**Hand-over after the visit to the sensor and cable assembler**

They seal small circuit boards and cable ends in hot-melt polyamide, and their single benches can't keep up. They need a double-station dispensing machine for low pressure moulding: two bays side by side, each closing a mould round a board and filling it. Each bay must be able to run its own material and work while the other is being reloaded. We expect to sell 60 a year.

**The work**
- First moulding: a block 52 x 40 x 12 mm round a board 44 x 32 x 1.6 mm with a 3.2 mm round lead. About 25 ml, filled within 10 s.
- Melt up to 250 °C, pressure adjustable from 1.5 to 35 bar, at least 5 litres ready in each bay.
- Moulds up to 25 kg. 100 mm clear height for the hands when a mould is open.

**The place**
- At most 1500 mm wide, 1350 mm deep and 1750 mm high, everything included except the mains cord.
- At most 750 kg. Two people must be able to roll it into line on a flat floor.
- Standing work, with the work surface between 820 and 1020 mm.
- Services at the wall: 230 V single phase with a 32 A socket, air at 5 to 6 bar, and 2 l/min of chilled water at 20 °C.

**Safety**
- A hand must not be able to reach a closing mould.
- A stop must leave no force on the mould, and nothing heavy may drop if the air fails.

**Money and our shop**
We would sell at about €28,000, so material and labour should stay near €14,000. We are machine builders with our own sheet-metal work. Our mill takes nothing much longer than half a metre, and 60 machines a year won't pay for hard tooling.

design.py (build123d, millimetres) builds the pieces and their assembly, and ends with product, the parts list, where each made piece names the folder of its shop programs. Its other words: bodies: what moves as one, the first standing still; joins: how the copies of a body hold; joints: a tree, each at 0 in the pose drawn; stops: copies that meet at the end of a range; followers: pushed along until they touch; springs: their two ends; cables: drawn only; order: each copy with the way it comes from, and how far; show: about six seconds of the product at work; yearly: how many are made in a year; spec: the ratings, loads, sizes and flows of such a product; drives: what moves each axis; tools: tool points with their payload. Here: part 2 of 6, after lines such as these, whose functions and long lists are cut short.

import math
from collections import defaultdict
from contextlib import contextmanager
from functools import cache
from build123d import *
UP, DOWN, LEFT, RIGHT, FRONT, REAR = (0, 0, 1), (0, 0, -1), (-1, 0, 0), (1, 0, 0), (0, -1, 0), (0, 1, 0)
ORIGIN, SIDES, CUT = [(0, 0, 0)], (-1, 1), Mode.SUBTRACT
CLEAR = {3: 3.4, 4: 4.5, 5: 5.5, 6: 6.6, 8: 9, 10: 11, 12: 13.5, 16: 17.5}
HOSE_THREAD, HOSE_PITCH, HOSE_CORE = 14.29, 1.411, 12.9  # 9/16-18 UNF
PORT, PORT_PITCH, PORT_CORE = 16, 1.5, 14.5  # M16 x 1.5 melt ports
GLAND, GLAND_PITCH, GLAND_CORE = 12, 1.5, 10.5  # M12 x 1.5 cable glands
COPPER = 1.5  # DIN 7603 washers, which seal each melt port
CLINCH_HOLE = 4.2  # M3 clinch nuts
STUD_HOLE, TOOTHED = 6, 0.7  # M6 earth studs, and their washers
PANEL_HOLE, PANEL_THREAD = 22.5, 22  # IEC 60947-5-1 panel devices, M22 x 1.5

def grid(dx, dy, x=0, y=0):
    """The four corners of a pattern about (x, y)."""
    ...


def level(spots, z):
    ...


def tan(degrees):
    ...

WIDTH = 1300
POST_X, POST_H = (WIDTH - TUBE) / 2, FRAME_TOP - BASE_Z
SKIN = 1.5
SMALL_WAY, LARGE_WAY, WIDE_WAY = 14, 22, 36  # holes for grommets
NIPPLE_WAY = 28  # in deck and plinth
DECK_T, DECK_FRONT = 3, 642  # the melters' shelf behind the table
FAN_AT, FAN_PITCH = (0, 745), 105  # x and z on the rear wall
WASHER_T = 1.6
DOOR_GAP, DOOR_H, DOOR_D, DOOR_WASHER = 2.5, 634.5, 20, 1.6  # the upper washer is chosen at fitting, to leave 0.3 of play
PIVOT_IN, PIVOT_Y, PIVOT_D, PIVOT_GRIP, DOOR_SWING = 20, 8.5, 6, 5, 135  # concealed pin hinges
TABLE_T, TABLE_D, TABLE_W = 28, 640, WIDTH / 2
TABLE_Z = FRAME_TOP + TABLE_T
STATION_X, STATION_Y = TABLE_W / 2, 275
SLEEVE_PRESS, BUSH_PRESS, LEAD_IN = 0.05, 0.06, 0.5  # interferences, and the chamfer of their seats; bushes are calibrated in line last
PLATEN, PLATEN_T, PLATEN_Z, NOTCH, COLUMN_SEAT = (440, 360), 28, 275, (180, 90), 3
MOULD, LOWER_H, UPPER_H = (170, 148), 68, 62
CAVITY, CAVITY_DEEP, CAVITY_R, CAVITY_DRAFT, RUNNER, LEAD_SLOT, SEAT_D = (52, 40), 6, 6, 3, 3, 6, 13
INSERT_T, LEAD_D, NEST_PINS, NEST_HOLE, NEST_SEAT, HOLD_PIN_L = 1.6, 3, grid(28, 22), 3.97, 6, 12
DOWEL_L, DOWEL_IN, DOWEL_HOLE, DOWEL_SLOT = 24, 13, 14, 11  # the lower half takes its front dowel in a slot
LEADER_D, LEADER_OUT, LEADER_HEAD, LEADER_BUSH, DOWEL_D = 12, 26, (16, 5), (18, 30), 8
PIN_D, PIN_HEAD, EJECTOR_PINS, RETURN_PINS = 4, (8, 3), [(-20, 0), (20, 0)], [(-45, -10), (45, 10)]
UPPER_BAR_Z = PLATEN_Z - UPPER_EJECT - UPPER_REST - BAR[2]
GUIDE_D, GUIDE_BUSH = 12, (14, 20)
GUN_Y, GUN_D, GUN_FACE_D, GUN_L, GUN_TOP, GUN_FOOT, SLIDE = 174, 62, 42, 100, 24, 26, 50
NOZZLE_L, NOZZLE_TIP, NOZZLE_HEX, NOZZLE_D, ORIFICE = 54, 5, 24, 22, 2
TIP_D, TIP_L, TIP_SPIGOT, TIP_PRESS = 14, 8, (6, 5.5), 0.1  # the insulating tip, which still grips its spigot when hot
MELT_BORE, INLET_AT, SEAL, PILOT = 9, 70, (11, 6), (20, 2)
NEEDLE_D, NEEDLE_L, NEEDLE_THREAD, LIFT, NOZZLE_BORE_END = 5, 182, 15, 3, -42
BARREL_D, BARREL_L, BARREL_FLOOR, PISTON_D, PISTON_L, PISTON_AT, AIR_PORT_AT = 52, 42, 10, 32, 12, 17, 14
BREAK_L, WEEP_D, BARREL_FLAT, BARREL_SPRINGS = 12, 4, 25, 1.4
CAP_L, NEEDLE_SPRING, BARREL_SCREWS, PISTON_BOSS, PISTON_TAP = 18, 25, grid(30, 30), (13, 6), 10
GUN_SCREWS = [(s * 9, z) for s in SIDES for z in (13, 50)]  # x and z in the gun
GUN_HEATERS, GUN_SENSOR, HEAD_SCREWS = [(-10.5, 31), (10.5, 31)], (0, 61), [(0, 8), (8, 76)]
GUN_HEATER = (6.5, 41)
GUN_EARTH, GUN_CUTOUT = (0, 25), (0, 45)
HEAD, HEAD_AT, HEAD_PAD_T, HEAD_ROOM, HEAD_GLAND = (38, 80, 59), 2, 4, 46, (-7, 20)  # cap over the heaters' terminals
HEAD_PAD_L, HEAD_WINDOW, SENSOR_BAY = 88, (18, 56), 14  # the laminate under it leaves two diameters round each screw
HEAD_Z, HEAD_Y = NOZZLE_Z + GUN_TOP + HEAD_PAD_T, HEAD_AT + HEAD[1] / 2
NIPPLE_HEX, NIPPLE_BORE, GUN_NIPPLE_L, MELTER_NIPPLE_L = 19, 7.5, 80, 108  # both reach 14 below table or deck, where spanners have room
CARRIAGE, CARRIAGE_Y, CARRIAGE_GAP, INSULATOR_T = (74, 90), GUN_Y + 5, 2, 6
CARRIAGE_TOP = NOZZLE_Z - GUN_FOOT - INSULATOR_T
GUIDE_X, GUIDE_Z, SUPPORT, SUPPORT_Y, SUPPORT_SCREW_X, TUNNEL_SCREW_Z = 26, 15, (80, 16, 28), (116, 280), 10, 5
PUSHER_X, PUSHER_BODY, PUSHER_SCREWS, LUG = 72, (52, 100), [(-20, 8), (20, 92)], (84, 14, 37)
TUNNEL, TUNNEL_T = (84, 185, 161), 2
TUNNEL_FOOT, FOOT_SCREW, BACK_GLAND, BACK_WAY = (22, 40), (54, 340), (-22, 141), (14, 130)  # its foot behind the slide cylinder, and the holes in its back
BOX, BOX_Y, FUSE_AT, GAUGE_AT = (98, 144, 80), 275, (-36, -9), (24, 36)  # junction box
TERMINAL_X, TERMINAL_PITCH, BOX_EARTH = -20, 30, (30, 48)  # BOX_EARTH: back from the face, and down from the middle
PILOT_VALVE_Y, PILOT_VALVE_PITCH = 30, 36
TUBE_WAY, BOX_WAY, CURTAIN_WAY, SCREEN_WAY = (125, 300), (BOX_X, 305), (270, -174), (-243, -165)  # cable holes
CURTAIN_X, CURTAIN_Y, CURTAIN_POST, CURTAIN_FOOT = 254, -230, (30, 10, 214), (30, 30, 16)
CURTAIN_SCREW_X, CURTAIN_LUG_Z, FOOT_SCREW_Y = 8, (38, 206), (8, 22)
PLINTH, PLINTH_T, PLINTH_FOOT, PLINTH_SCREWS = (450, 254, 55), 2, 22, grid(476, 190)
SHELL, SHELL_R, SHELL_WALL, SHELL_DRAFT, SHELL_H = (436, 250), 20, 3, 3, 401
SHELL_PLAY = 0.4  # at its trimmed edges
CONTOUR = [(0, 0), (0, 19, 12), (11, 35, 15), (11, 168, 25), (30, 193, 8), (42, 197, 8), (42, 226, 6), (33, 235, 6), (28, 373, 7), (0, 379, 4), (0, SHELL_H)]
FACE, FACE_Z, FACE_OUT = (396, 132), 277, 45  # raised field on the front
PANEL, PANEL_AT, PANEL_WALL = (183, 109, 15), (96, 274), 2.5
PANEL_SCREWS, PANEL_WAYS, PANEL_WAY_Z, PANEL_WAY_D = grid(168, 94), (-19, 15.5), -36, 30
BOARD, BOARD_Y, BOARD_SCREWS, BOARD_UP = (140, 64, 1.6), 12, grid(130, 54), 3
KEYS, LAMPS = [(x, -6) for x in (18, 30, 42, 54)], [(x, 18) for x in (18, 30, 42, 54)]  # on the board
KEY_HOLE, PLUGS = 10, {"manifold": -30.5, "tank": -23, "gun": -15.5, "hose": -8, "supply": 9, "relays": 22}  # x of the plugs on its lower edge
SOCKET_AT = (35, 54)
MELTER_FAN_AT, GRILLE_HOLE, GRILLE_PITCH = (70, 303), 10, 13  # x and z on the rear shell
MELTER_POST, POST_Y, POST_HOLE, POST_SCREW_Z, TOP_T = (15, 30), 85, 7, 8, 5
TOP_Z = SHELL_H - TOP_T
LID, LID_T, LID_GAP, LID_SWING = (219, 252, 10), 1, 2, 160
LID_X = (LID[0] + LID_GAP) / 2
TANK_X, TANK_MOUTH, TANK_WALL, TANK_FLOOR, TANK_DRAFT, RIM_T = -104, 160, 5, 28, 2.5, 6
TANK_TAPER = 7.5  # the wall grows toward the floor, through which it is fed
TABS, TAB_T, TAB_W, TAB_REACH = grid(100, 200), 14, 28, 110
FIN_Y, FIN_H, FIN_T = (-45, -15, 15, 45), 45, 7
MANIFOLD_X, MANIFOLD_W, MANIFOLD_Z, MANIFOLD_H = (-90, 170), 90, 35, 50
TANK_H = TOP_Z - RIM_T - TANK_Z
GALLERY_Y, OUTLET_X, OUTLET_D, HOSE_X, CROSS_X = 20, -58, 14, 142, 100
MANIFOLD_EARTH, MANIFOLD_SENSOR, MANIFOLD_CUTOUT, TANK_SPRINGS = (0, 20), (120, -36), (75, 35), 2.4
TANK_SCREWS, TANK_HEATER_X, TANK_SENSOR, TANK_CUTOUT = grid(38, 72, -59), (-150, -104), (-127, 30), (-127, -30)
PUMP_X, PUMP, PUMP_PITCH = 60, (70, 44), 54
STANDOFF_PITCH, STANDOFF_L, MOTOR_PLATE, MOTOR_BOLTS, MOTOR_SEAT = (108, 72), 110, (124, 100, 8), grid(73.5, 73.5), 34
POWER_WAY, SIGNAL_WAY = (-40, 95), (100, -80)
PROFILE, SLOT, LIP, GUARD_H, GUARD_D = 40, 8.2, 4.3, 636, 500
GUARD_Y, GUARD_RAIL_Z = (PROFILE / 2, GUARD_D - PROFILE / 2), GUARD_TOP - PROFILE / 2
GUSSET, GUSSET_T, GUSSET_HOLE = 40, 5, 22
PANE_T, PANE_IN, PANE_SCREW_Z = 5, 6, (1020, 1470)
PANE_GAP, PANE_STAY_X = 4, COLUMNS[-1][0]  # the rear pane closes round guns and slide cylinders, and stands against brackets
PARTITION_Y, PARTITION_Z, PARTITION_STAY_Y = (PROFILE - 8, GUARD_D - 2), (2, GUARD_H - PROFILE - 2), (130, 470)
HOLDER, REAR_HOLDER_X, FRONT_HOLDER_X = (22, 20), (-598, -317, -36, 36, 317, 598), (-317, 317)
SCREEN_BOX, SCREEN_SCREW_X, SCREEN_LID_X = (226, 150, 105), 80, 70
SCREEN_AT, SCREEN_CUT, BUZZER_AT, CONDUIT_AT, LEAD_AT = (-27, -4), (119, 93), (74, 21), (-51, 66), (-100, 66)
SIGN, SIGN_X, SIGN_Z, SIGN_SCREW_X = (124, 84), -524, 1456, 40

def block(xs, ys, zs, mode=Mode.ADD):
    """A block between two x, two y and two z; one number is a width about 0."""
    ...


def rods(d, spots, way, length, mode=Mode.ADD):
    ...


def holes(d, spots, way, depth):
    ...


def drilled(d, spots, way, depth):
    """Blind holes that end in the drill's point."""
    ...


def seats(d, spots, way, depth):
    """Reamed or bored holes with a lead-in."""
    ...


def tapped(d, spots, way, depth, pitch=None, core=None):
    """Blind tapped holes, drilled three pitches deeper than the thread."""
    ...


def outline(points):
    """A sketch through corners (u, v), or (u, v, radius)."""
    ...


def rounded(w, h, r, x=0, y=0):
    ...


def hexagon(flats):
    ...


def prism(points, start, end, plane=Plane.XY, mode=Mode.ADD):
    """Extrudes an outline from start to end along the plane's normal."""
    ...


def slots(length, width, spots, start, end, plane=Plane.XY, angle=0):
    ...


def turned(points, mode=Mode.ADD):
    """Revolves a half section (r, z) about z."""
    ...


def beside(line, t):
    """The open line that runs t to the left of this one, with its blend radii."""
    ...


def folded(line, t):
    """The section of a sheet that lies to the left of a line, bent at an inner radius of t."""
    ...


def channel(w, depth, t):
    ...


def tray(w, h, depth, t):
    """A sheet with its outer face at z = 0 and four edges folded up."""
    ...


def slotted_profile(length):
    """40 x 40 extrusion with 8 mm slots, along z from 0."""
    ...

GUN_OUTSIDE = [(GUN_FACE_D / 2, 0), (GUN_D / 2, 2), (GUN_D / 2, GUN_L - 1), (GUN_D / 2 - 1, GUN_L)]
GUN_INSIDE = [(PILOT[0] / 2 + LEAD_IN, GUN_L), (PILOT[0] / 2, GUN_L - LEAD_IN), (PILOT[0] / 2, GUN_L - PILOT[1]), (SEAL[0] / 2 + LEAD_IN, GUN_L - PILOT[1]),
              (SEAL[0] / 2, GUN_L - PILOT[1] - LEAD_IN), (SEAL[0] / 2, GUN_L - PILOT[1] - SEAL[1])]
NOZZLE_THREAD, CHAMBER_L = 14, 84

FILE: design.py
@cache
def make_gun_body():
    """y is up, x to the left."""
    with BuildPart() as part:
        turned([(0, 0), *GUN_OUTSIDE, (0, GUN_L)])
        block(GUN_D, (GUN_TOP, GUN_D), (0, GUN_L), CUT)
        block(GUN_D, (-GUN_D, -GUN_FOOT), (0, GUN_L), CUT)
        tapped(PORT, ORIGIN, UP, NOZZLE_THREAD + 3, PORT_PITCH, PORT_CORE)
        drilled(MELT_BORE, ORIGIN, UP, CHAMBER_L)
        holes(NEEDLE_D + 0.2, ORIGIN, UP, GUN_L)
        turned([(0, GUN_L), *GUN_INSIDE, (0, GUN_INSIDE[-1][1])], CUT)
        tapped(4, level(BARREL_SCREWS, GUN_L), DOWN, 12)
        tapped(HOSE_THREAD, [(0, -GUN_FOOT, INLET_AT)], REAR, 12, HOSE_PITCH, HOSE_CORE)
        holes(6, [(0, -GUN_FOOT, INLET_AT)], REAR, GUN_FOOT)
        tapped(5, [(x, -GUN_FOOT, z) for x, z in GUN_SCREWS], REAR, 12.5)
        drilled(GUN_HEATER[0], [(x, GUN_TOP, z) for x, z in GUN_HEATERS], FRONT, GUN_HEATER[1])
        for s, (x, z) in zip(SIDES, GUN_HEATERS):  # set screws for the heaters
            holes(5, [(x, 0, z)], (s, 0, 0), GUN_D / 2)
        tapped(5, [(-x, GUN_TOP, z) for x, z in HEAD_SCREWS], FRONT, 9)
        tapped(6, [(x, GUN_TOP, z) for x, z in (GUN_EARTH, GUN_CUTOUT, GUN_SENSOR)], FRONT, 9.5)
    return part.part


TIP_AT, SPIGOT_R = TIP_L - NOZZLE_L, (TIP_SPIGOT[0] + TIP_PRESS) / 2
SPIGOT_END = TIP_AT - TIP_SPIGOT[1]
NOZZLE_NOSE = [(SPIGOT_R - 0.4, SPIGOT_END), (SPIGOT_R, SPIGOT_END + 0.4), (SPIGOT_R, TIP_AT), (TIP_D / 2, TIP_AT), (NOZZLE_D / 2, TIP_AT + (NOZZLE_D - TIP_D) / 2),
               (NOZZLE_D / 2, -14), (NOZZLE_HEX / 2 - 0.5, -14), (NOZZLE_HEX / 2 + 2, -12.5)]
NOZZLE_TAIL = [(NOZZLE_HEX / 2 + 2, -COPPER), (6.8, -COPPER), (6.8, 3 - COPPER), (PORT / 2, 3 - COPPER), (PORT / 2, NOZZLE_THREAD - 1.2), (PORT / 2 - 1.2, NOZZLE_THREAD)]


@cache
def make_nozzle():
    """Thick brass, 1.4 K/W from the gun. It sheds 14 W to the air and through its tip, so the needle's seat stays within 15 K of the gun."""
    with BuildPart() as part:
        turned([(0, SPIGOT_END), *NOZZLE_NOSE, *NOZZLE_TAIL, (0, NOZZLE_THREAD)])
        prism(hexagon(NOZZLE_HEX), -NOZZLE_L, NOZZLE_THREAD, mode=Mode.INTERSECT)
        drilled(MELT_BORE, [(0, 0, NOZZLE_THREAD)], DOWN, NOZZLE_THREAD - NOZZLE_BORE_END)
        holes(ORIFICE, ORIGIN, DOWN, NOZZLE_L)
    return part.part


TIP_OUTSIDE = [(NOZZLE_TIP / 2, -NOZZLE_L), (TIP_D / 2, (TIP_D - NOZZLE_TIP) / 2 - NOZZLE_L), (TIP_D / 2, TIP_AT)]


@cache
def make_nozzle_tip():
    """Only this touches the cold mould: about 50 K/W. The seat's 750 N keep it home against the melt."""
    with BuildPart() as part:
        turned([(0, -NOZZLE_L), *TIP_OUTSIDE, (0, TIP_AT)])
        holes(TIP_SPIGOT[0], [(0, 0, TIP_AT)], DOWN, TIP_SPIGOT[1])
        holes(ORIFICE, ORIGIN, DOWN, NOZZLE_L)
    return part.part


NEEDLE_OUTSIDE = [(0.5, 0), (NEEDLE_D / 2, (NEEDLE_D - 1) / 2 / tan(30)), (NEEDLE_D / 2, NEEDLE_L - 0.6), (NEEDLE_D / 2 - 0.6, NEEDLE_L)]


@cache
def make_needle():
    with BuildPart() as part:
        turned([(0, 0), *NEEDLE_OUTSIDE, (0, NEEDLE_L)])  # M5 at its tail
    return part.part


BARREL_OUTSIDE = [(PILOT[0] / 2 - 0.5, -PILOT[1]), (PILOT[0] / 2 - 0.03, 0.5 - PILOT[1]), (PILOT[0] / 2 - 0.03, 0), (BARREL_D / 2, 0), (BARREL_D / 2, BARREL_L)]
BARREL_INSIDE = [(PISTON_D / 2 + 0.7, BARREL_L), (PISTON_D / 2, BARREL_L - 2), (PISTON_D / 2, BARREL_FLOOR)]
BARREL_SEAL = [(SEAL[0] / 2, SEAL[1] - PILOT[1]), (SEAL[0] / 2, LEAD_IN - PILOT[1]), (SEAL[0] / 2 + LEAD_IN, -PILOT[1])]  # the air seal backs on the heat break
BREAK_INSIDE = [(PILOT[0] / 2 + LEAD_IN, BREAK_L), (PILOT[0] / 2, BREAK_L - LEAD_IN), (PILOT[0] / 2, BREAK_L - PILOT[1])]
BREAK_BORE = NEEDLE_D + 1.5
BACKING_BORE, BACKING_L = NEEDLE_D + 0.2, 4  # a close land at the hot end backs the melt seal


@cache
def make_heat_break():
    """Keeps the air cylinder near 120 C with the gun at 250. Between the two stem seals it is open to the air: what passes either one weeps out below."""
    with BuildPart() as part:
        turned([(0, -PILOT[1]), *BARREL_OUTSIDE[:4], (BARREL_D / 2, BREAK_L), *BREAK_INSIDE, (0, BREAK_L - PILOT[1])])
        holes(BACKING_BORE, [(0, 0, -PILOT[1])], UP, BREAK_L)
        drilled(BREAK_BORE, [(0, 0, BREAK_L - PILOT[1])], DOWN, BREAK_L - BACKING_L)
        holes(CLEAR[4], level(BARREL_SCREWS, 0), UP, BREAK_L)
        holes(WEEP_D, [(0, 0, (BREAK_L - PILOT[1]) / 2)], FRONT, BARREL_D / 2)
    return part.part


@cache
def make_needle_barrel():
    with BuildPart() as part:
        turned([(0, BARREL_SEAL[0][1]), *BARREL_SEAL, *BARREL_OUTSIDE, *BARREL_INSIDE, (0, BARREL_FLOOR)])
        holes(NEEDLE_D + 0.2, [(0, 0, -PILOT[1])], UP, BARREL_L)
        holes(CLEAR[4], level(BARREL_SCREWS, 0), UP, BARREL_L)
        block(BARREL_D, (BARREL_FLAT, BARREL_D), (0, BARREL_L), CUT)  # the fitting's gasket seals on this flat
        holes(5, [(0, BARREL_FLAT, AIR_PORT_AT)], FRONT, BARREL_FLAT)
    return part.part


PISTON_GROOVE = (28.6, 2.7)  # squeezes an O-ring of 2 by 15%
PISTON_TAIL = [(PISTON_BOSS[0] / 2, PISTON_L), (PISTON_BOSS[0] / 2, PISTON_L + PISTON_BOSS[1] - 0.5), (PISTON_BOSS[0] / 2 - 0.5, PISTON_L + PISTON_BOSS[1])]


@cache
def make_piston():
    """The needle's thread sets the lift; its hole is blind, so that no air passes. The boss centres the spring."""
    r, (root, wide) = PISTON_D / 2 - 0.05, PISTON_GROOVE
    with BuildPart() as part:
        turned([(0, 0), (r - 0.5, 0), (r, 0.5), (r, PISTON_L - 0.5), (r - 0.5, PISTON_L), *PISTON_TAIL, (0, PISTON_TAIL[-1][1])])
        turned(rounded(r - root / 2 + 1, wide, 0, (r + root / 2 + 1) / 2, PISTON_L / 2), CUT)
        tapped(NEEDLE_D, ORIGIN, UP, PISTON_TAP)
    return part.part


CAP_SPIGOT = BARREL_L - PISTON_AT - PISTON_L - LIFT  # the piston stops on it
CAP_OUTSIDE = [(PISTON_D / 2 - 0.55, -CAP_SPIGOT), (PISTON_D / 2 - 0.05, 0.5 - CAP_SPIGOT), (PISTON_D / 2 - 0.05, 0), (BARREL_D / 2, 0), (BARREL_D / 2, CAP_L - 0.5), (BARREL_D / 2 - 0.5, CAP_L)]
SPRING_POCKET, NEEDLE_WIRE = 21, 2.8


@cache
def make_barrel_cap():
    with BuildPart() as part:
        turned([(0, -CAP_SPIGOT), *CAP_OUTSIDE, (0, CAP_L)])
        holes(SPRING_POCKET, [(0, 0, -CAP_SPIGOT)], UP, NEEDLE_SPRING - LIFT)
        holes(4, ORIGIN, UP, CAP_L)  # vent
        holes(CLEAR[4], level(BARREL_SCREWS, 0), UP, CAP_L)
    return part.part


@cache
def make_needle_spring():
    with BuildPart() as part:
        turned([(10 - NEEDLE_WIRE, 0), (10, 0), (10, NEEDLE_SPRING), (10 - NEEDLE_WIRE, NEEDLE_SPRING)])
    return part.part


HEAD_POCKET = rounded(HEAD[0] - 8, HEAD[1] - 26, 7, 0, HEAD_Y)
HEAD_TERMINAL_SCREWS = [(0, HEAD_Y + s * TERMINAL_PITCH / 2) for s in SIDES]


@cache
def make_gun_head():
    """Covers the cut-out and the earth screw, and carries the terminals and the lead's gland; y runs from the gun's face."""
    with BuildPart() as part:
        block(HEAD[0], (HEAD_AT, HEAD_AT + HEAD[1]), (0, HEAD[2]))
        prism(HEAD_POCKET, 0, HEAD_ROOM, mode=CUT)
        holes(CLEAR[5], level(HEAD_SCREWS, 0), UP, HEAD[2])
        holes(9, level(HEAD_SCREWS, HEAD[2]), DOWN, 10)
        holes(CLEAR[3], level(HEAD_TERMINAL_SCREWS, 0), UP, HEAD[2])
        holes(GLAND, [(HEAD_GLAND[0], HEAD_AT + HEAD[1], HEAD_GLAND[1])], FRONT, 22)
    return part.part


@cache
def make_head_insulator():
    """Keeps the head near 130 C, and so the pilot valve over it cool."""
    with BuildPart() as part:
        prism(rounded(HEAD[0], HEAD_PAD_L, 2, 0, HEAD_Y), 0, HEAD_PAD_T)
        prism(rounded(HEAD[0] - 8, HEAD_WINDOW[1] - HEAD_WINDOW[0], 7, 0, sum(HEAD_WINDOW) / 2), 0, HEAD_PAD_T, mode=CUT)
        slots(2 * SENSOR_BAY, SENSOR_BAY, [(GUN_SENSOR[0], GUN_SENSOR[1] - SENSOR_BAY / 2)], 0, HEAD_PAD_T, angle=90)
        holes(CLEAR[5], level(HEAD_SCREWS, 0), UP, HEAD_PAD_T)
    return part.part


NIPPLE_IN, NIPPLE_ROOT, NIPPLE_RELIEF, FLARE_AT, FLARE_R = 10, 12.2, 3, 9, (6.2, 4.1)  # SAE J514 -6: 9/16-18 UNF with a 37 degree cone
FLARE_END = FLARE_AT + (FLARE_R[0] - FLARE_R[1]) / tan(37)
NIPPLE_TOP = [(HOSE_THREAD / 2 - 1, -NIPPLE_IN), (HOSE_THREAD / 2, 1 - NIPPLE_IN), (HOSE_THREAD / 2, COPPER - NIPPLE_RELIEF)]


def flare(start):
    """The hose's end of a nipple, from its cone back to the relief that ends at start."""
    return [(FLARE_R[1], start + FLARE_END), (FLARE_R[0], start + FLARE_AT), (HOSE_THREAD / 2, start + FLARE_AT - 1), (HOSE_THREAD / 2, start)]


def nipple(length):
    """Seals on a copper washer at z = 0. Brass, so that gun or manifold and the hose keep it hot; one spanner holds it while another turns the hose's nut."""
    neck, start = NIPPLE_ROOT / 2, length + NIPPLE_RELIEF
    with BuildPart() as part:
        turned([(0, -NIPPLE_IN), *NIPPLE_TOP, (neck, COPPER - NIPPLE_RELIEF), (neck, start), *flare(start)[::-1], (0, start + FLARE_END)])
        prism(hexagon(NIPPLE_HEX), COPPER, length)
        holes(NIPPLE_BORE, [(0, 0, -NIPPLE_IN)], UP, NIPPLE_IN + start + FLARE_END)
    return part.part


@cache
def make_gun_nipple():
    return nipple(GUN_NIPPLE_L)


@cache
def make_melter_nipple():
    return nipple(MELTER_NIPPLE_L)


@cache
def make_carriage():
    """y runs from its front face, z from the table."""
    with BuildPart() as part:
        block(CARRIAGE[0], (0, CARRIAGE[1]), (CARRIAGE_GAP, CARRIAGE_TOP))
        prism([(CARRIAGE[0] / 2 - 1, 0), (LUG[0], 0), (LUG[0], LUG[1]), (CARRIAGE[0] / 2, LUG[1], 7), (CARRIAGE[0] / 2, 30), (CARRIAGE[0] / 2 - 1, 30)], CARRIAGE_GAP, CARRIAGE_TOP)
        block((CARRIAGE[0] / 2 + 8, LUG[0]), (0, LUG[1]), (CARRIAGE_TOP, LUG[2]))
        seats(GUIDE_BUSH[0], [(s * GUIDE_X, 0, GUIDE_Z) for s in SIDES], REAR, CARRIAGE[1])
        seats(GUIDE_BUSH[0], [(s * GUIDE_X, CARRIAGE[1], GUIDE_Z) for s in SIDES], FRONT, LEAD_IN)
        holes(CLEAR[8], [(PUSHER_X, 0, PUSHER_BODY[0] / 2)], REAR, LUG[1])
        spots = [(x, z + GUN_Y - CARRIAGE_Y, CARRIAGE_GAP) for x, z in GUN_SCREWS]
        holes(CLEAR[5], spots, UP, CARRIAGE_TOP)
        holes(10, spots, UP, 6)
        holes(24, [(0, INLET_AT + GUN_Y - CARRIAGE_Y, 0)], UP, CARRIAGE_TOP)
    return part.part


@cache
def make_gun_insulator():
    """It is lapped at fitting, to bring the nozzle to the height of its seat. y runs from the gun's face."""
    with BuildPart() as part:
        prism(rounded(44, CARRIAGE[1], 3, 0, CARRIAGE_Y - GUN_Y + CARRIAGE[1] / 2), 0, INSULATOR_T)
        holes(CLEAR[5], level(GUN_SCREWS, 0), UP, INSULATOR_T)
        holes(24, [(0, INLET_AT, 0)], UP, INSULATOR_T)
    return part.part


GUIDE_L = SUPPORT_Y[1] - SUPPORT_Y[0] + SUPPORT[1]


@cache
def make_guide_rod():
    with BuildPart() as part:
        rods(GUIDE_D, ORIGIN, UP, GUIDE_L)
        chamfer(part.edges().filter_by(GeomType.CIRCLE), 0.5)
    return part.part


@cache
def make_rod_support():
    with BuildPart() as part:
        block(*SUPPORT[:2], (0, SUPPORT[2]))
        seats(GUIDE_D + 0.03, [(s * GUIDE_X, SUPPORT[1] / 2, GUIDE_Z) for s in SIDES], FRONT, SUPPORT[1])
        holes(5, [(s * GUIDE_X, 0, SUPPORT[2]) for s in SIDES], DOWN, SUPPORT[2] - GUIDE_Z)
        tapped(6, [(s * SUPPORT_SCREW_X, 0, 0) for s in SIDES], UP, 14)
        tapped(4, [(SUPPORT[0] / 2, 0, TUNNEL_SCREW_Z)], LEFT, 9)
    return part.part


@cache
def make_tunnel():
    """Roof and right wall of the gun's cover; y runs from its mouth."""
    w, long, high = TUNNEL
    with BuildPart() as part:
        prism(folded([(w / 2, 0), (w / 2, high), (-w / 2, high)], TUNNEL_T), -long, 0, Plane.XZ)
        block((0, w), (long - TUNNEL_FOOT[1] - TUNNEL_T, long), (0, 3 * TUNNEL_T), CUT)
        prism(folded([(w / 2 + TUNNEL_FOOT[0], TUNNEL_T), (w / 2, TUNNEL_T), (w / 2, 4 * TUNNEL_T)], TUNNEL_T), -long, TUNNEL_FOOT[1] - long, Plane.XZ)
        block((0, w), (0, CARRIAGE_Y - GUN_Y + LUG[1] + 9), (0, LUG[2] + 3), CUT)  # the carriage's lug passes here
        holes(CLEAR[4], [(FOOT_SCREW[0], FOOT_SCREW[1] - GUN_Y, 0)], UP, TUNNEL_T)
        holes(CLEAR[3], [(s * PILOT_VALVE_PITCH / 2, PILOT_VALVE_Y, high) for s in SIDES], DOWN, TUNNEL_T)
    return part.part


@cache
def make_tunnel_wall():
    with BuildPart() as part:
        block((0, TUNNEL_T), (0, TUNNEL[1]), (0, TUNNEL[2] - TUNNEL_T))
        holes(CLEAR[4], [(0, SUPPORT_Y[1] - GUN_Y, TUNNEL_SCREW_Z)], RIGHT, TUNNEL_T)
    return part.part


@cache
def make_tunnel_back():
    """Keeps fingers behind the guard from the hot gun and its slide."""
    x, high = TUNNEL[0] / 2 - TUNNEL_T, TUNNEL[2] - TUNNEL_T
    with BuildPart() as part:
        prism([(-x, 0), (x, 0), (x, high, TUNNEL_T), (-x, high)], 0, TUNNEL_T)
        holes(GLAND + 0.3, [(*BACK_GLAND, 0)], UP, TUNNEL_T)
        holes(SMALL_WAY, [(*BACK_WAY, 0)], UP, TUNNEL_T)
    return part.part


LID_FLANGE, LID_SCREW_IN = 16, 10  # the back lids of both boxes


def back_lid(box, screw_x, sides=SIDES):
    """Slides into a box from the back; its outer face is at z = 0."""
    prism(channel(box[1] - 2 * SKIN, LID_FLANGE, SKIN), -box[0] / 2 + 2 * SKIN, box[0] / 2 - 2 * SKIN, Plane.YZ)
    for s in sides:
        holes(CLINCH_HOLE, [(x, 0, LID_SCREW_IN) for x in screw_x], (0, s, 0), box[1] / 2)


BOX_SCREW_X, BOX_GLANDS = (-30, 10), [(24, 36), (24, -24)]  # both of the lid's screws are on top


@cache
def make_junction_box():
    """Its face is at z = 0; y runs down."""
    with BuildPart() as part:
        tray(*BOX, SKIN)
        holes(12.5, [(FUSE_AT[0], -FUSE_AT[1], 0)], UP, SKIN)
        holes(PANEL_HOLE, [(GAUGE_AT[0], -BOX[1] / 2, GAUGE_AT[1])], REAR, SKIN)
        holes(STUD_HOLE, [(-BOX[0] / 2, BOX_EARTH[1], BOX_EARTH[0])], RIGHT, SKIN)
        holes(LARGE_WAY, [(0, BOX[1] / 2, BOX_WAY[1] - BOX_Y)], FRONT, SKIN)
        holes(CLEAR[3], [(x, -BOX[1] / 2, BOX[2] - LID_SCREW_IN) for x in BOX_SCREW_X], REAR, SKIN)
    return part.part


@cache
def make_junction_lid():
    with BuildPart() as part:
        back_lid(BOX, BOX_SCREW_X, [1])
        holes(SMALL_WAY, level(BOX_GLANDS, 0), UP, SKIN)
        holes(CLEAR[3], [(TERMINAL_X, s * TERMINAL_PITCH / 2, 0) for s in SIDES], UP, SKIN)
    return part.part


@cache
def make_curtain_post():
    with BuildPart() as part:
        block(CURTAIN_POST[0], (0, CURTAIN_POST[1]), (0, CURTAIN_POST[2]))
        holes(CLEAR[4], [(s * CURTAIN_SCREW_X, 0, CURTAIN_FOOT[2] / 2) for s in SIDES], REAR, CURTAIN_POST[1])
        tapped(3, [(0, CURTAIN_POST[1], z) for z in CURTAIN_LUG_Z], FRONT, 6)
    return part.part


@cache
def make_curtain_foot():
    with BuildPart() as part:
        block(CURTAIN_FOOT[0], (0, CURTAIN_FOOT[1]), (0, CURTAIN_FOOT[2]))
        holes(CLEAR[5], [(0, y, 0) for y in FOOT_SCREW_Y], UP, CURTAIN_FOOT[2])
        tapped(4, [(s * CURTAIN_SCREW_X, 0, CURTAIN_FOOT[2] / 2) for s in SIDES], REAR, 12)
    return part.part


# ---- Melter
def flank(side, half, out=0):
    """A place on the shell's drafted side, beside a post, with x square to that side. side: left or right; half: front or rear."""
    corner = Pos(side * (SHELL[0] / 2 - SHELL_R), half * (SHELL[1] / 2 - SHELL_R))
    return corner * Rot(0, 0, side * half * SHELL_DRAFT) * Pos(side * (SHELL_R + out), half * (POST_Y + SHELL_R - SHELL[1] / 2))


POSTS = {(side, half): flank(side, half, -SHELL_WALL - MELTER_POST[0] / 2) for side in SIDES for half in SIDES}
POST_ENDS = {key: tuple((at * Pos(0, key[1] * POST_HOLE)).position)[:2] for key, at in POSTS.items()}
SHELL_SCREW_Z = (POST_SCREW_Z, TOP_Z - POST_SCREW_Z)


def shell_screws(side, half):
    return [(flank(side, half) * Pos(0, -half * POST_HOLE, z)).position for z in SHELL_SCREW_Z], Plane(flank(side, half)).x_dir * -side


def shell_form(inset, field, past=0):
    """The solid front half of the shell, inset from its outer face, and run on past its three open edges."""
    contour = beside([(CONTOUR[0][0], -past), *CONTOUR[1:-1], (CONTOUR[-1][0], SHELL_H + past)], inset)
    section = outline([(0, -past), *[(d + SHELL_R, z, r) for d, z, r in contour], (0, SHELL_H + past)])
    x, y = SHELL[0] / 2 - SHELL_R, SHELL[1] / 2 - SHELL_R
    front = Plane((x, -y, 0), x_dir=FRONT, z_dir=LEFT)
    side = Plane(Pos(x, -y) * Rot(0, 0, -SHELL_DRAFT) * Plane.XZ.location)
    long = y + past + 10
    with BuildPart() as form:
        extrude(front * section, x, LEFT)
        revolve(front * section, Axis((x, -y, 0), UP), 90 - SHELL_DRAFT)
        extrude(side * section, long, -side.z_dir)
        end = Vector(x, -y) - side.z_dir * long
        prism([(0, -y), (x, -y), (end.X, end.Y), (0, end.Y)], -past, SHELL_H + past)
        mirror(about=Plane.YZ)
        if field:
            add(raised_field(inset))
        split(bisect_by=Plane.XZ.offset(-past))
    return form.part


def raised_field(inset, lean=30, deep=30):
    shrink = inset / math.cos(math.radians(lean))
    with BuildPart() as field:
        for down in (inset, deep):
            grow = down * tan(lean) - shrink
            with BuildSketch(Plane.XZ.offset(SHELL[1] / 2 + FACE_OUT - down)):
                with Locations((0, FACE_Z)):
                    RectangleRounded(FACE[0] + 2 * grow, FACE[1] + 2 * grow, 14 + grow)
        loft()
        fillet(field.faces().sort_by(Axis.Y)[0].edges(), 7 - inset)
    return field.part


SERVICE_Z, SERVICE_HOLE = MANIFOLD_Z + MANIFOLD_H / 2, 25
# The fan's seat on the leaning upper band of the rear half, with z outward
BAND_LEAN = math.degrees(math.atan((CONTOUR[7][0] - CONTOUR[8][0]) / (CONTOUR[8][1] - CONTOUR[7][1])))
FAN_SEAT = Pos(-MELTER_FAN_AT[0], (MELTER_FAN_AT[1] - CONTOUR[7][1]) * tan(BAND_LEAN) - CONTOUR[7][0] - SHELL[1] / 2, MELTER_FAN_AT[1]) * Rot(90 - BAND_LEAN, 0, 0)
GRILLE = [(GRILLE_PITCH * (k + row / 2), GRILLE_PITCH * row * math.sin(math.pi / 3)) for row in range(-4, 5) for k in range(-4, 5) if abs(k + row) <= 4]


def shell_half(front):
    with BuildPart() as part:
        add(shell_form(0, front, -SHELL_PLAY))
        add(shell_form(SHELL_WALL, front, 5), mode=CUT)
        for side in SIDES:
            spots, way = shell_screws(side, -1)
            holes(CLEAR[4], spots, way, 2 * SHELL_WALL)
        # for the pressure valve in front, for the filter behind
        holes(SERVICE_HOLE, [(0, -GALLERY_Y, SERVICE_Z)], RIGHT if front else LEFT, SHELL[0])
        if front:
            holes(3.2, [(PANEL_AT[0] + x, 0, PANEL_AT[1] + z) for x, z in PANEL_SCREWS], FRONT, SHELL[1])
            holes(PANEL_WAY_D, [(PANEL_AT[0] + x, 0, PANEL_AT[1] + PANEL_WAY_Z) for x in PANEL_WAYS], FRONT, SHELL[1])
            holes(PANEL_HOLE, [(SOCKET_AT[0], 0, SOCKET_AT[1])], FRONT, SHELL[1])
        else:  # the fan blows in on the motor; its air leaves by the cover and by the vents behind the pump
            for d, spots in ((GRILLE_HOLE, GRILLE), (CLEAR[4], grid(FAN_PITCH, FAN_PITCH))):
                holes(d, [(FAN_SEAT * Pos(x, y, 1)).position for x, y in spots], -Plane(FAN_SEAT).z_dir, 2 * SHELL_WALL)
            holes(8, [(-PUMP_X + 18 * k, 0, z) for k in range(-3, 4) for z in (70, 90, 110, 130, 150)], FRONT, SHELL[1])
    return part.part


@cache
def make_front_shell():
    return shell_half(True)


@cache
def make_rear_shell():
    return shell_half(False)

@cache
def make_plinth():
    (w, d, h), t = PLINTH, PLINTH_T
    with BuildPart() as part:
        prism(folded([(w / 2 + PLINTH_FOOT, t - h), (w / 2, t - h), (w / 2, 0), (-w / 2, 0), (-w / 2, t - h), (-w / 2 - PLINTH_FOOT, t - h)], t), 2 * t - d / 2, d / 2 - 2 * t, Plane.XZ)
        prism(folded([(d / 2, 1 - h), (d / 2, 0), (-d / 2, 0), (-d / 2, 1 - h)], t), 2 * t - w / 2, w / 2 - 2 * t, Plane.YZ)
        holes(CLEAR[5], level(PLINTH_SCREWS, -h), UP, t)
        holes(CLEAR[6], level(POST_ENDS.values(), 0), DOWN, t)
        holes(NIPPLE_WAY, [(HOSE_X, GALLERY_Y, 0)], DOWN, t)
        holes(WIDE_WAY, level([POWER_WAY, SIGNAL_WAY], 0), DOWN, t)
    return part.part


@cache
def make_melter_post():
    with BuildPart() as part:
        block(*MELTER_POST, (0, TOP_Z))
        tapped(6, [(0, POST_HOLE, 0)], UP, 16)
        tapped(6, [(0, POST_HOLE, TOP_Z)], DOWN, 16)
        holes(4, [(-MELTER_POST[0] / 2, -POST_HOLE, z) for z in SHELL_SCREW_Z], RIGHT, MELTER_POST[0])
    return part.part


@cache
def make_melter_top():
    x, y = SHELL[0] / 2 - SHELL_WALL - 1, SHELL[1] / 2 - SHELL_WALL - 0.5
    with BuildPart() as part:
        prism([(-x, -y, SHELL_R - SHELL_WALL), (x, -y, SHELL_R - SHELL_WALL), (x + y * tan(SHELL_DRAFT) - 1, 0), (x, y, SHELL_R - SHELL_WALL), (-x, y, SHELL_R - SHELL_WALL), (1 - x - y * tan(SHELL_DRAFT), 0)], 0, TOP_T)
        prism(rounded(TANK_MOUTH - 6, TANK_MOUTH - 6, 15, TANK_X), 0, TOP_T, mode=CUT)
        prism(rounded(150, 140, 15, LID_X), 0, TOP_T, mode=CUT)  # over the motor
        holes(CLEAR[6], level([*POST_ENDS.values(), *[(TANK_X + x, y) for x, y in TABS]], 0), UP, TOP_T)
    return part.part


@cache
def make_rim_insulator():
    with BuildPart() as part:
        prism(rounded(TANK_MOUTH + 24, 2 * TAB_REACH, 12), 0, RIM_T)
        prism(rounded(TANK_MOUTH - 6, TANK_MOUTH - 6, 15), 0, RIM_T, mode=CUT)
        holes(CLEAR[6], level(TABS, 0), UP, RIM_T)
    return part.part


def tank_section(z, out):
    """The tank's inside at a height, grown by out."""
    grow = out - (TANK_H - z) * tan(TANK_DRAFT)
    return Plane.XY.offset(z) * outline(rounded(TANK_MOUTH + 2 * grow, TANK_MOUTH + 2 * grow, 20 + grow))


def tank_skin(z, out=0):
    return tank_section(z, TANK_WALL + TANK_TAPER * (1 - z / TANK_H) + out)


def tank_room():
    """It holds 5.9 litres to the brim; fins stand up from its floor."""
    with BuildPart() as fin:
        loft([Plane.XY.offset(z) * outline(rounded(86 + w, w, w / 2 - 0.5, -14)) for z, w in ((TANK_FLOOR - 1, FIN_T + 1.5), (TANK_FLOOR + FIN_H, FIN_T - 1.5))])
    with BuildPart() as room:
        loft([tank_section(TANK_FLOOR, 0), tank_section(TANK_H, 0)])
        fillet(room.faces().sort_by(Axis.Z)[0].edges(), 5)
        with Locations(*[(0, y) for y in FIN_Y]):
            add(fin.part, mode=CUT)
        fillet([edge for wire in room.faces().sort_by(Axis.Z)[0].inner_wires() for edge in wire.edges()], 2.5)
    return room.part


def tab_root(at):
    """Whether a point lies where a tab meets the wall."""
    return TANK_H - TAB_T - 1 < at.Z < TANK_H - 1 and abs(abs(at.Y) - TANK_MOUTH / 2 - TANK_WALL) < 1


def tank_casting(stock=0, cored=True):
    """The tank as cast, with stock under its floor."""
    with BuildPart() as tab:
        loft([Plane.XY.offset(TANK_H - down) * outline(rounded(TAB_W - 2 * lean, 2 * TAB_REACH - 2 * lean, 6)) for down, lean in ((TAB_T, 0.5), (0, 0))])
        for s in SIDES:  # slots, in which it can grow with the heat
            loft([Plane.XY.offset(TANK_H - down) * outline(rounded(w, w + 20, w / 2 - 0.5, 0, s * (TABS[-1][1] + 9))) for down, w in ((TAB_T, 8), (0, 7))], mode=CUT)
    with BuildPart() as part:
        loft([tank_skin(-stock), tank_skin(TANK_H)])
        with Locations(*[(x, 0) for x, y in TABS if y > 0]):
            add(tab.part)
        fillet([edge for edge in part.edges().filter_by(GeomType.LINE) if tab_root(edge.center())], 3)
        if cored:
            add(tank_room(), mode=CUT)
    return part.part


TANK_HEATER = (12.5, 130)


@cache
def make_tank():
    with BuildPart() as part:
        add(tank_casting())
        holes(OUTLET_D, [(OUTLET_X - TANK_X, -GALLERY_Y, 0)], UP, TANK_FLOOR + 1)
        tapped(8, [(x - TANK_X, y, 0) for x, y in TANK_SCREWS], UP, 17.5)
        tapped(6, [(x - TANK_X, y, 0) for x, y in (TANK_SENSOR, TANK_CUTOUT)], UP, 12)
        drilled(TANK_HEATER[0], [(x - TANK_X, TANK_MOUTH / 2 + TANK_WALL, TANK_FLOOR / 2) for x in TANK_HEATER_X], FRONT, TANK_HEATER[1] + 14)
        holes(5, [(x - TANK_X, 0, 0) for x in TANK_HEATER_X], UP, TANK_FLOOR / 2)  # set screws for the heaters
    return part.part


PUMP_SCREWS, STANDOFFS = grid(PUMP_PITCH, PUMP_PITCH, PUMP_X), grid(*STANDOFF_PITCH, PUMP_X)
RINGS = [(OUTLET_X, -GALLERY_Y), (PUMP_X, -GALLERY_Y), (PUMP_X, GALLERY_Y)]
RING_BORE, RING_GROOVE = 16, (2.7, 1.55)  # O-rings 16 x 2
MANIFOLD_HEATER, MANIFOLD_HEATER_Z, HEATER_SCREW_X = (10, 100), 12, 120
VALVE_SEAT_X, VALVE_BORE, PORT_DEEP = CROSS_X - 8, 8, 13


@cache
def make_manifold():
    """Suction gallery and pressure valve in front; filter, hose port and pressure sensor behind. The cross drilling takes the valve's melt from ahead of the filter."""
    (left, right), z = MANIFOLD_X, MANIFOLD_H / 2
    with BuildPart() as part:
        block(MANIFOLD_X, MANIFOLD_W, (0, MANIFOLD_H))
        holes(CLEAR[8], level(TANK_SCREWS, 0), UP, MANIFOLD_H)
        tapped(6, level(PUMP_SCREWS + STANDOFFS, MANIFOLD_H), DOWN, 12)
        holes(12, level(RINGS, MANIFOLD_H), DOWN, z)
        with BuildSketch(Plane.XY.offset(MANIFOLD_H)):
            with Locations(*RINGS):
                Circle(RING_BORE / 2 + RING_GROOVE[0])
                Circle(RING_BORE / 2, mode=CUT)
        extrude(amount=-RING_GROOVE[1], mode=CUT)
        for at, way, depth in (((left, -GALLERY_Y, z), RIGHT, PUMP_X + 7 - left), ((right, -GALLERY_Y, z), LEFT, right - VALVE_SEAT_X),
                               ((right, GALLERY_Y, z), LEFT, right - PUMP_X + 7), ((CROSS_X, -MANIFOLD_W / 2, z), REAR, PORT_DEEP + 3 * PORT_PITCH),
                               ((HOSE_X, MANIFOLD_W / 2, z), FRONT, PORT_DEEP + 5 * PORT_PITCH)):
            drilled(PORT_CORE, [at], way, depth)
            holes(PORT, [at], way, PORT_DEEP)
        holes(VALVE_BORE, [(right, -GALLERY_Y, z)], LEFT, right - PUMP_X - 7)
        holes(6, [(CROSS_X, -MANIFOLD_W / 2, z)], REAR, MANIFOLD_W / 2 + GALLERY_Y)
        holes(HOSE_THREAD, [(HOSE_X, GALLERY_Y, 0)], UP, 12)
        holes(HOSE_CORE, [(HOSE_X, GALLERY_Y, 0)], UP, z)
        drilled(MANIFOLD_HEATER[0], [(right, 0, MANIFOLD_HEATER_Z)], LEFT, MANIFOLD_HEATER[1] + 1)
        holes(5, [(HEATER_SCREW_X, 0, 0)], UP, MANIFOLD_HEATER_Z)
        tapped(6, level([MANIFOLD_EARTH, MANIFOLD_SENSOR, MANIFOLD_CUTOUT], 0), UP, 9.5)
    return part.part


@cache
def make_motor_plate():
    with BuildPart() as part:
        prism(rounded(*MOTOR_PLATE[:2], 6), 0, MOTOR_PLATE[2])
        seats(MOTOR_SEAT, [(0, 0, MOTOR_PLATE[2])], DOWN, MOTOR_PLATE[2])
        holes(CLEAR[6], level(MOTOR_BOLTS + grid(*STANDOFF_PITCH), 0), UP, MOTOR_PLATE[2])
    return part.part


@cache
def make_tank_lid():
    """Lid and cover are drawn upside down."""
    with BuildPart() as part:
        tray(*LID, LID_T)
        holes(CLEAR[6], [(TANK_X + LID_X, 0, 0)], UP, LID_T)
    return part.part


@cache
def make_motor_cover():
    with BuildPart() as part:
        tray(*LID, LID_T)
        holes(CLEAR[6], [(POST_ENDS[1, s][0] - LID_X, POST_ENDS[1, s][1], 0) for s in SIDES], UP, LID_T)
        slots(140, 6, [(x, 0) for x in range(-72, 73, 12)], 0, LID_T, angle=90)  # the motor's air leaves here
    return part.part


@cache
def make_cover_spacer():
    with BuildPart() as part:
        rods(12, ORIGIN, UP, LID[2] - LID_T)
        holes(7, ORIGIN, UP, LID[2])
    return part.part


BOARD_SPOTS = [(x, y + BOARD_Y) for x, y in BOARD_SCREWS]
OVERLAY = (PANEL[0] - 16, PANEL[1] - 16, 0.5)


@cache
def make_panel_case():
    """Its open back is at z = 0."""
    w, h, deep = PANEL
    with BuildPart() as part:
        prism(rounded(w, h, 5), 0, deep)
        chamfer(part.faces().sort_by(Axis.Z)[-1].edges(), 1.5)
        prism(rounded(w - 2 * PANEL_WALL, h - 2 * PANEL_WALL, 3), 0, deep - PANEL_WALL, mode=CUT)
        prism(rounded(OVERLAY[0] + 1, OVERLAY[1] + 1, 3.5), deep - OVERLAY[2], deep, mode=CUT)
        rods(8, level(PANEL_SCREWS, 0), UP, deep - PANEL_WALL)
        rods(7, level(BOARD_SPOTS, BOARD_UP + BOARD[2]), UP, deep - PANEL_WALL - BOARD_UP - BOARD[2])
        holes(2.3, level(PANEL_SCREWS + BOARD_SPOTS, 0), UP, deep - 2)
        holes(KEY_HOLE, [(x, y + BOARD_Y, 0) for x, y in KEYS], UP, deep)
        holes(4, [(x, y + BOARD_Y, 0) for x, y in LAMPS], UP, deep)
    return part.part


@cache
def make_panel_overlay():
    with BuildPart() as part:
        prism(rounded(*OVERLAY[:2], 3), 0, OVERLAY[2])
        holes(3, [(x, y + BOARD_Y, 0) for x, y in LAMPS], UP, OVERLAY[2])
        holes(KEY_HOLE, [(x, y + BOARD_Y, 0) for x, y in KEYS], UP, OVERLAY[2])
    return part.part


@cache
def make_melter_board():
    with BuildPart() as part:
        block(*BOARD[:2], (0, BOARD[2]))
        holes(3.2, level(BOARD_SCREWS, 0), UP, BOARD[2])
    return part.part


# ---- Guard
RAIL_L, SIDE_RAIL_L, CENTRE_POST_L, END_TAP = WIDTH - 2 * PROFILE, GUARD_D - 2 * PROFILE, GUARD_H - PROFILE, 26


@cache
def make_guard_post():
    with BuildPart() as part:
        slotted_profile(GUARD_H)
        holes(8, ORIGIN, UP, END_TAP)
        # a key reaches the rails' screws through these
        holes(6, [(-PROFILE / 2, 0, GUARD_H - PROFILE / 2)], RIGHT, PROFILE)
        holes(6, [(0, -PROFILE / 2, z) for z in (PROFILE / 2, GUARD_H - PROFILE / 2)], REAR, PROFILE)
    return part.part


def tapped_profile(length):
    with BuildPart() as part:
        slotted_profile(length)
        holes(8, ORIGIN, UP, END_TAP)
        holes(8, [(0, 0, length)], DOWN, END_TAP)
    return part.part


@cache
def make_guard_rail():
    with BuildPart() as part:
        add(tapped_profile(RAIL_L))
        holes(6, [(-PROFILE / 2, 0, RAIL_L / 2)], RIGHT, PROFILE)  # a key reaches the centre post's screw through this
    return part.part


@cache
def make_guard_side_rail():
    return tapped_profile(SIDE_RAIL_L)


@cache
def make_centre_post():
    return tapped_profile(CENTRE_POST_L)


@cache
def make_side_pane():
    with BuildPart() as part:
        prism(rounded(GUARD_D - 2 * PANE_IN, GUARD_H - 2 * PANE_IN, 5), 0, PANE_T)
        holes(7, [(y - GUARD_D / 2, z - TABLE_Z - GUARD_H / 2, 0) for y in GUARD_Y for z in PANE_SCREW_Z], UP, PANE_T)
    return part.part


REAR_PANE_SCREWS = [(s * POST_X, z) for s in SIDES for z in PANE_SCREW_Z] + [(s * STATION_X, GUARD_RAIL_Z) for s in SIDES]
PANE_STAYS = [s * STATION_X + t * PANE_STAY_X for s in SIDES for t in SIDES]


@cache
def make_rear_pane():
    """y runs up from the table."""
    x, top, gun, side = WIDTH / 2 - PANE_IN, GUARD_H - PANE_IN, TUNNEL[0] / 2 + PANE_GAP, PUSHER_X + PUSHER_BODY[0] / 2 + PANE_GAP
    notch = [(-gun, PANE_IN), (-gun, TUNNEL[2] + 15), (gun, TUNNEL[2] + 15), (gun, PUSHER_BODY[0] + 18), (side, PUSHER_BODY[0] + 18), (side, PANE_IN)]
    with BuildPart() as part:
        prism([(u, v, 5) for u, v in ((-x, PANE_IN), *[(s * STATION_X + u, v) for s in SIDES for u, v in notch], (x, PANE_IN), (x, top), (-x, top))], 0, PANE_T)
        holes(7, [(u, z - TABLE_Z, 0) for u, z in REAR_PANE_SCREWS + [(u, TABLE_Z + GUSSET_HOLE) for u in PANE_STAYS]], UP, PANE_T)
    return part.part


PARTITION_SCREWS = [*[(y, GUSSET_HOLE) for y in PARTITION_STAY_Y], (GUARD_Y[1], GUARD_H - PROFILE - GUSSET_HOLE)]


@cache
def make_partition():
    """x runs to the rear from the doors, y up from the table."""
    (front, rear), (low, high) = PARTITION_Y, PARTITION_Z
    with BuildPart() as part:
        prism(rounded(rear - front, high - low, 5, (front + rear) / 2, (low + high) / 2), 0, PANE_T)
        holes(7, level(PARTITION_SCREWS, 0), UP, PANE_T)
    return part.part


HOLDERS = [(x, (SIDE_RAIL_L - HOLDER[1]) / 2) for x in REAR_HOLDER_X] + [(x, (HOLDER[1] - SIDE_RAIL_L) / 2) for x in FRONT_HOLDER_X]


@cache
def make_roof_pane():
    with BuildPart() as part:
        prism(rounded(RAIL_L - 2, SIDE_RAIL_L - 2, 3), 0, PANE_T)
        holes(6, level(HOLDERS, 0), UP, PANE_T)
    return part.part


@cache
def make_screen_box():
    """Its face is at z = 0; y runs down."""
    w, h, deep = SCREEN_BOX
    with BuildPart() as part:
        tray(w, h, deep, SKIN)
        prism(rounded(*SCREEN_CUT, 1, SCREEN_AT[0], -SCREEN_AT[1]), 0, SKIN, mode=CUT)
        holes(PANEL_HOLE, [(BUZZER_AT[0], -BUZZER_AT[1], 0)], UP, SKIN)
        holes(CLEAR[6], [(s * SCREEN_SCREW_X, -h / 2, GUARD_Y[0]) for s in SIDES], REAR, SKIN)
        holes(12, [(s * SCREEN_SCREW_X, h / 2, GUARD_Y[0]) for s in SIDES], FRONT, SKIN)  # for the driver
        holes(LARGE_WAY, [(CONDUIT_AT[0], h / 2, CONDUIT_AT[1])], FRONT, SKIN)
        holes(SMALL_WAY, [(LEAD_AT[0], h / 2, LEAD_AT[1])], FRONT, SKIN)
        holes(CLEAR[3], [(s * SCREEN_LID_X, -h / 2, deep - LID_SCREW_IN) for s in SIDES], REAR, h)
    return part.part


@cache
def make_screen_lid():
    with BuildPart() as part:
        back_lid(SCREEN_BOX, (-SCREEN_LID_X, SCREEN_LID_X))
    return part.part


@cache
def make_sign_hanger():
    """Its origin is the middle of the sign."""
    top = GUARD_RAIL_Z - SIGN_Z
    with BuildPart() as part:
        prism(rounded(SIGN[0], top + 12 + SIGN[1] / 2, 2, 0, (top + 12 - SIGN[1] / 2) / 2), -3, 0, Plane.XZ)
        holes(CLEAR[6], [(s * SIGN_SCREW_X, 0, top) for s in SIDES], REAR, 3)
    return part.part


@cache
def make_sign():
    with BuildPart() as part:
        prism(rounded(*SIGN, 2), 0, 1, Plane.XZ)
    return part.part


# ---- Bought parts. Fasteners: the origin is on the face that bears on the work, the shank points to -z
CAP_HEAD = {3: 5.5, 4: 7, 5: 8.5, 6: 10, 8: 13, 10: 16, 12: 18, 16: 24}
BUTTON_HEAD = {3: 5.7, 4: 7.6, 5: 9.5, 6: 10.5, 8: 14, 10: 17.5}
LOCK_WASHER = {3: (5.5, 0.45), 4: (7, 0.5), 5: (9, 0.6), 6: (10, 0.7), 8: (13, 0.8)}  # serrated and conical: across, and thick as pressed flat


def shank(d, length):
    tip = min(0.12 * d, 0.6)
    return [(0, -length), (d / 2 - tip, -length), (d / 2, tip - length), (d / 2, 0)]


def ring(inner, outer, high):
    with BuildPart() as part:
        turned([(inner / 2, 0), (outer / 2, 0), (outer / 2, high), (inner / 2, high)])
    return part.part


def pin(d, length):
    with BuildPart() as part:
        rods(d, ORIGIN, UP, length)
        chamfer(part.edges().filter_by(GeomType.CIRCLE), min(0.1 * d, 0.6))
    return part.part


def bush(inner, outer, high):
    """As fitted, with its interference on the seat."""
    r = (outer + BUSH_PRESS) / 2
    with BuildPart() as part:
        turned([(inner / 2, 0), (r - 0.3, 0), (r, 0.8), (r, high - 0.8), (r - 0.3, high), (inner / 2, high)])
    return part.part


def grommet(hole, t=SKIN):
    """The sheet lies from z = 0 up."""
    r = hole / 2
    with BuildPart() as part:
        turned([(r - 2.5, -2, 0.8), (r + 1.2, -2, 0.8), (r + 1.2, 0), (r, 0), (r, t), (r + 1.2, t), (r + 1.2, t + 2, 0.8), (r - 2.5, t + 2, 0.8)])
    return part.part


def nut(d, flats, high):
    with BuildPart() as part:
        prism(hexagon(flats), 0, high)
        holes(d, ORIGIN, UP, high)
    return part.part


def o_ring(bore, cord):
    with BuildPart() as part:
        Torus((bore + cord) / 2, cord / 2)
    return part.part


@cache
def make_cap_screw(d, length):
    r = CAP_HEAD[d] / 2
    with BuildPart() as part:
        turned([*shank(d, length), (r, 0), (r, 0.9 * d), (r - 0.1 * d, d), (0, d)])
        prism(hexagon(round(0.8 * d, 1)), 0.45 * d, d, mode=CUT)
    return part.part


@cache
def make_button_screw(d, length):
    r = BUTTON_HEAD[d] / 2
    with BuildPart() as part:
        turned([*shank(d, length), (r, 0), (r, 0.08 * d), (0.9 * r, 0.22 * d), (0.42 * r, 0.55 * d), (0, 0.55 * d)])
        prism(hexagon(round(0.6 * d, 1)), 0.2 * d, d, mode=CUT)
    return part.part


@cache
def make_washered_screw(d, length):
    """A button screw whose captive lock washer keeps its preload over a short grip. Screw and washer are drawn as one."""
    across, thick = LOCK_WASHER[d]
    with BuildPart() as part:
        rods(across, ORIGIN, UP, thick)
        with Locations((0, 0, thick)):
            add(make_button_screw(d, length))
    return part.part


@cache
def make_set_screw(d, length):
    with BuildPart() as part:
        turned([*shank(d, length), (0, 0)])
        prism(hexagon(d / 2), -0.39 * length, 0, mode=CUT)
    return part.part


@cache
def make_tapping_screw():
    with BuildPart() as part:
        turned([(0, -9.5), (0.3, -9.5), (1.45, -7.2), (1.45, 0), (2.8, 0), (2.8, 1.4), (1.9, 2.4), (0, 2.4)])
    return part.part


@cache
def make_shoulder_screw():
    long = PLATEN_Z - UPPER_BAR_Z
    with BuildPart() as part:
        turned([*[(r, z - long) for r, z in shank(6, 11)], (3.99, -long), (3.99, 0), (6.5, 0), (6.5, 5.5), (0, 5.5)])
        prism(hexagon(4), 2, 5.5, mode=CUT)
    return part.part


def make_hinge_pin():
    return pin(PIVOT_D, 40)


def make_mould_dowel():
    return pin(DOWEL_D, DOWEL_L)


def make_nest_pin():
    """The board lies on its shoulder, and its tip stands in the board's hole."""
    shoulder = NEST_SEAT + CAVITY_DEEP - INSERT_T / 2
    with BuildPart() as part:
        turned([(0, 0), (PIN_D / 2 - 0.3, 0), (PIN_D / 2, 0.8), (PIN_D / 2, shoulder), (1, shoulder), (1, shoulder + 1), (0.6, shoulder + 1.5), (0, shoulder + 1.5)])
    return part.part


def make_hold_pin():
    return pin(PIN_D, HOLD_PIN_L)


def make_leader_pin():
    """The platen traps its head."""
    r, (head, high), tip = LEADER_D / 2, LEADER_HEAD, -UPPER_H - LEADER_OUT
    with BuildPart() as part:
        turned([(0, tip), (r - 1, tip), (r, tip + 3), (r, -high), (head / 2, -high), (head / 2, 0), (0, 0)])
    return part.part


def make_leader_bush():
    return bush(LEADER_D + 0.04, *LEADER_BUSH)


def make_door_washer():
    return ring(6.4, 12, DOOR_WASHER)


def make_washer():
    return ring(6.4, 12, WASHER_T)


def make_toothed_washer():
    return ring(6.4, 11, TOOTHED)


def make_wide_washer():
    return ring(6.4, 18, WASHER_T)


def make_small_grommet():
    return grommet(SMALL_WAY)


def make_large_grommet():
    return grommet(LARGE_WAY)


def make_tunnel_grommet():
    return grommet(SMALL_WAY, TUNNEL_T)


def make_deck_grommet():
    return grommet(WIDE_WAY, DECK_T)


def make_plinth_grommet():
    return grommet(WIDE_WAY, PLINTH_T)


def make_table_grommet():
    r = LARGE_WAY / 2 + 0.15
    with BuildPart() as part:
        turned([(r - 2.3, -TABLE_T - 2), (r - 0.8, -TABLE_T - 2), (r, -TABLE_T), (r, 0), (r + 1.8, 0), (r + 1.8, 2, 0.8), (r - 2.3, 2, 0.8)])
    return part.part


def make_port_washer():
    return ring(PORT + 0.2, 20, COPPER)
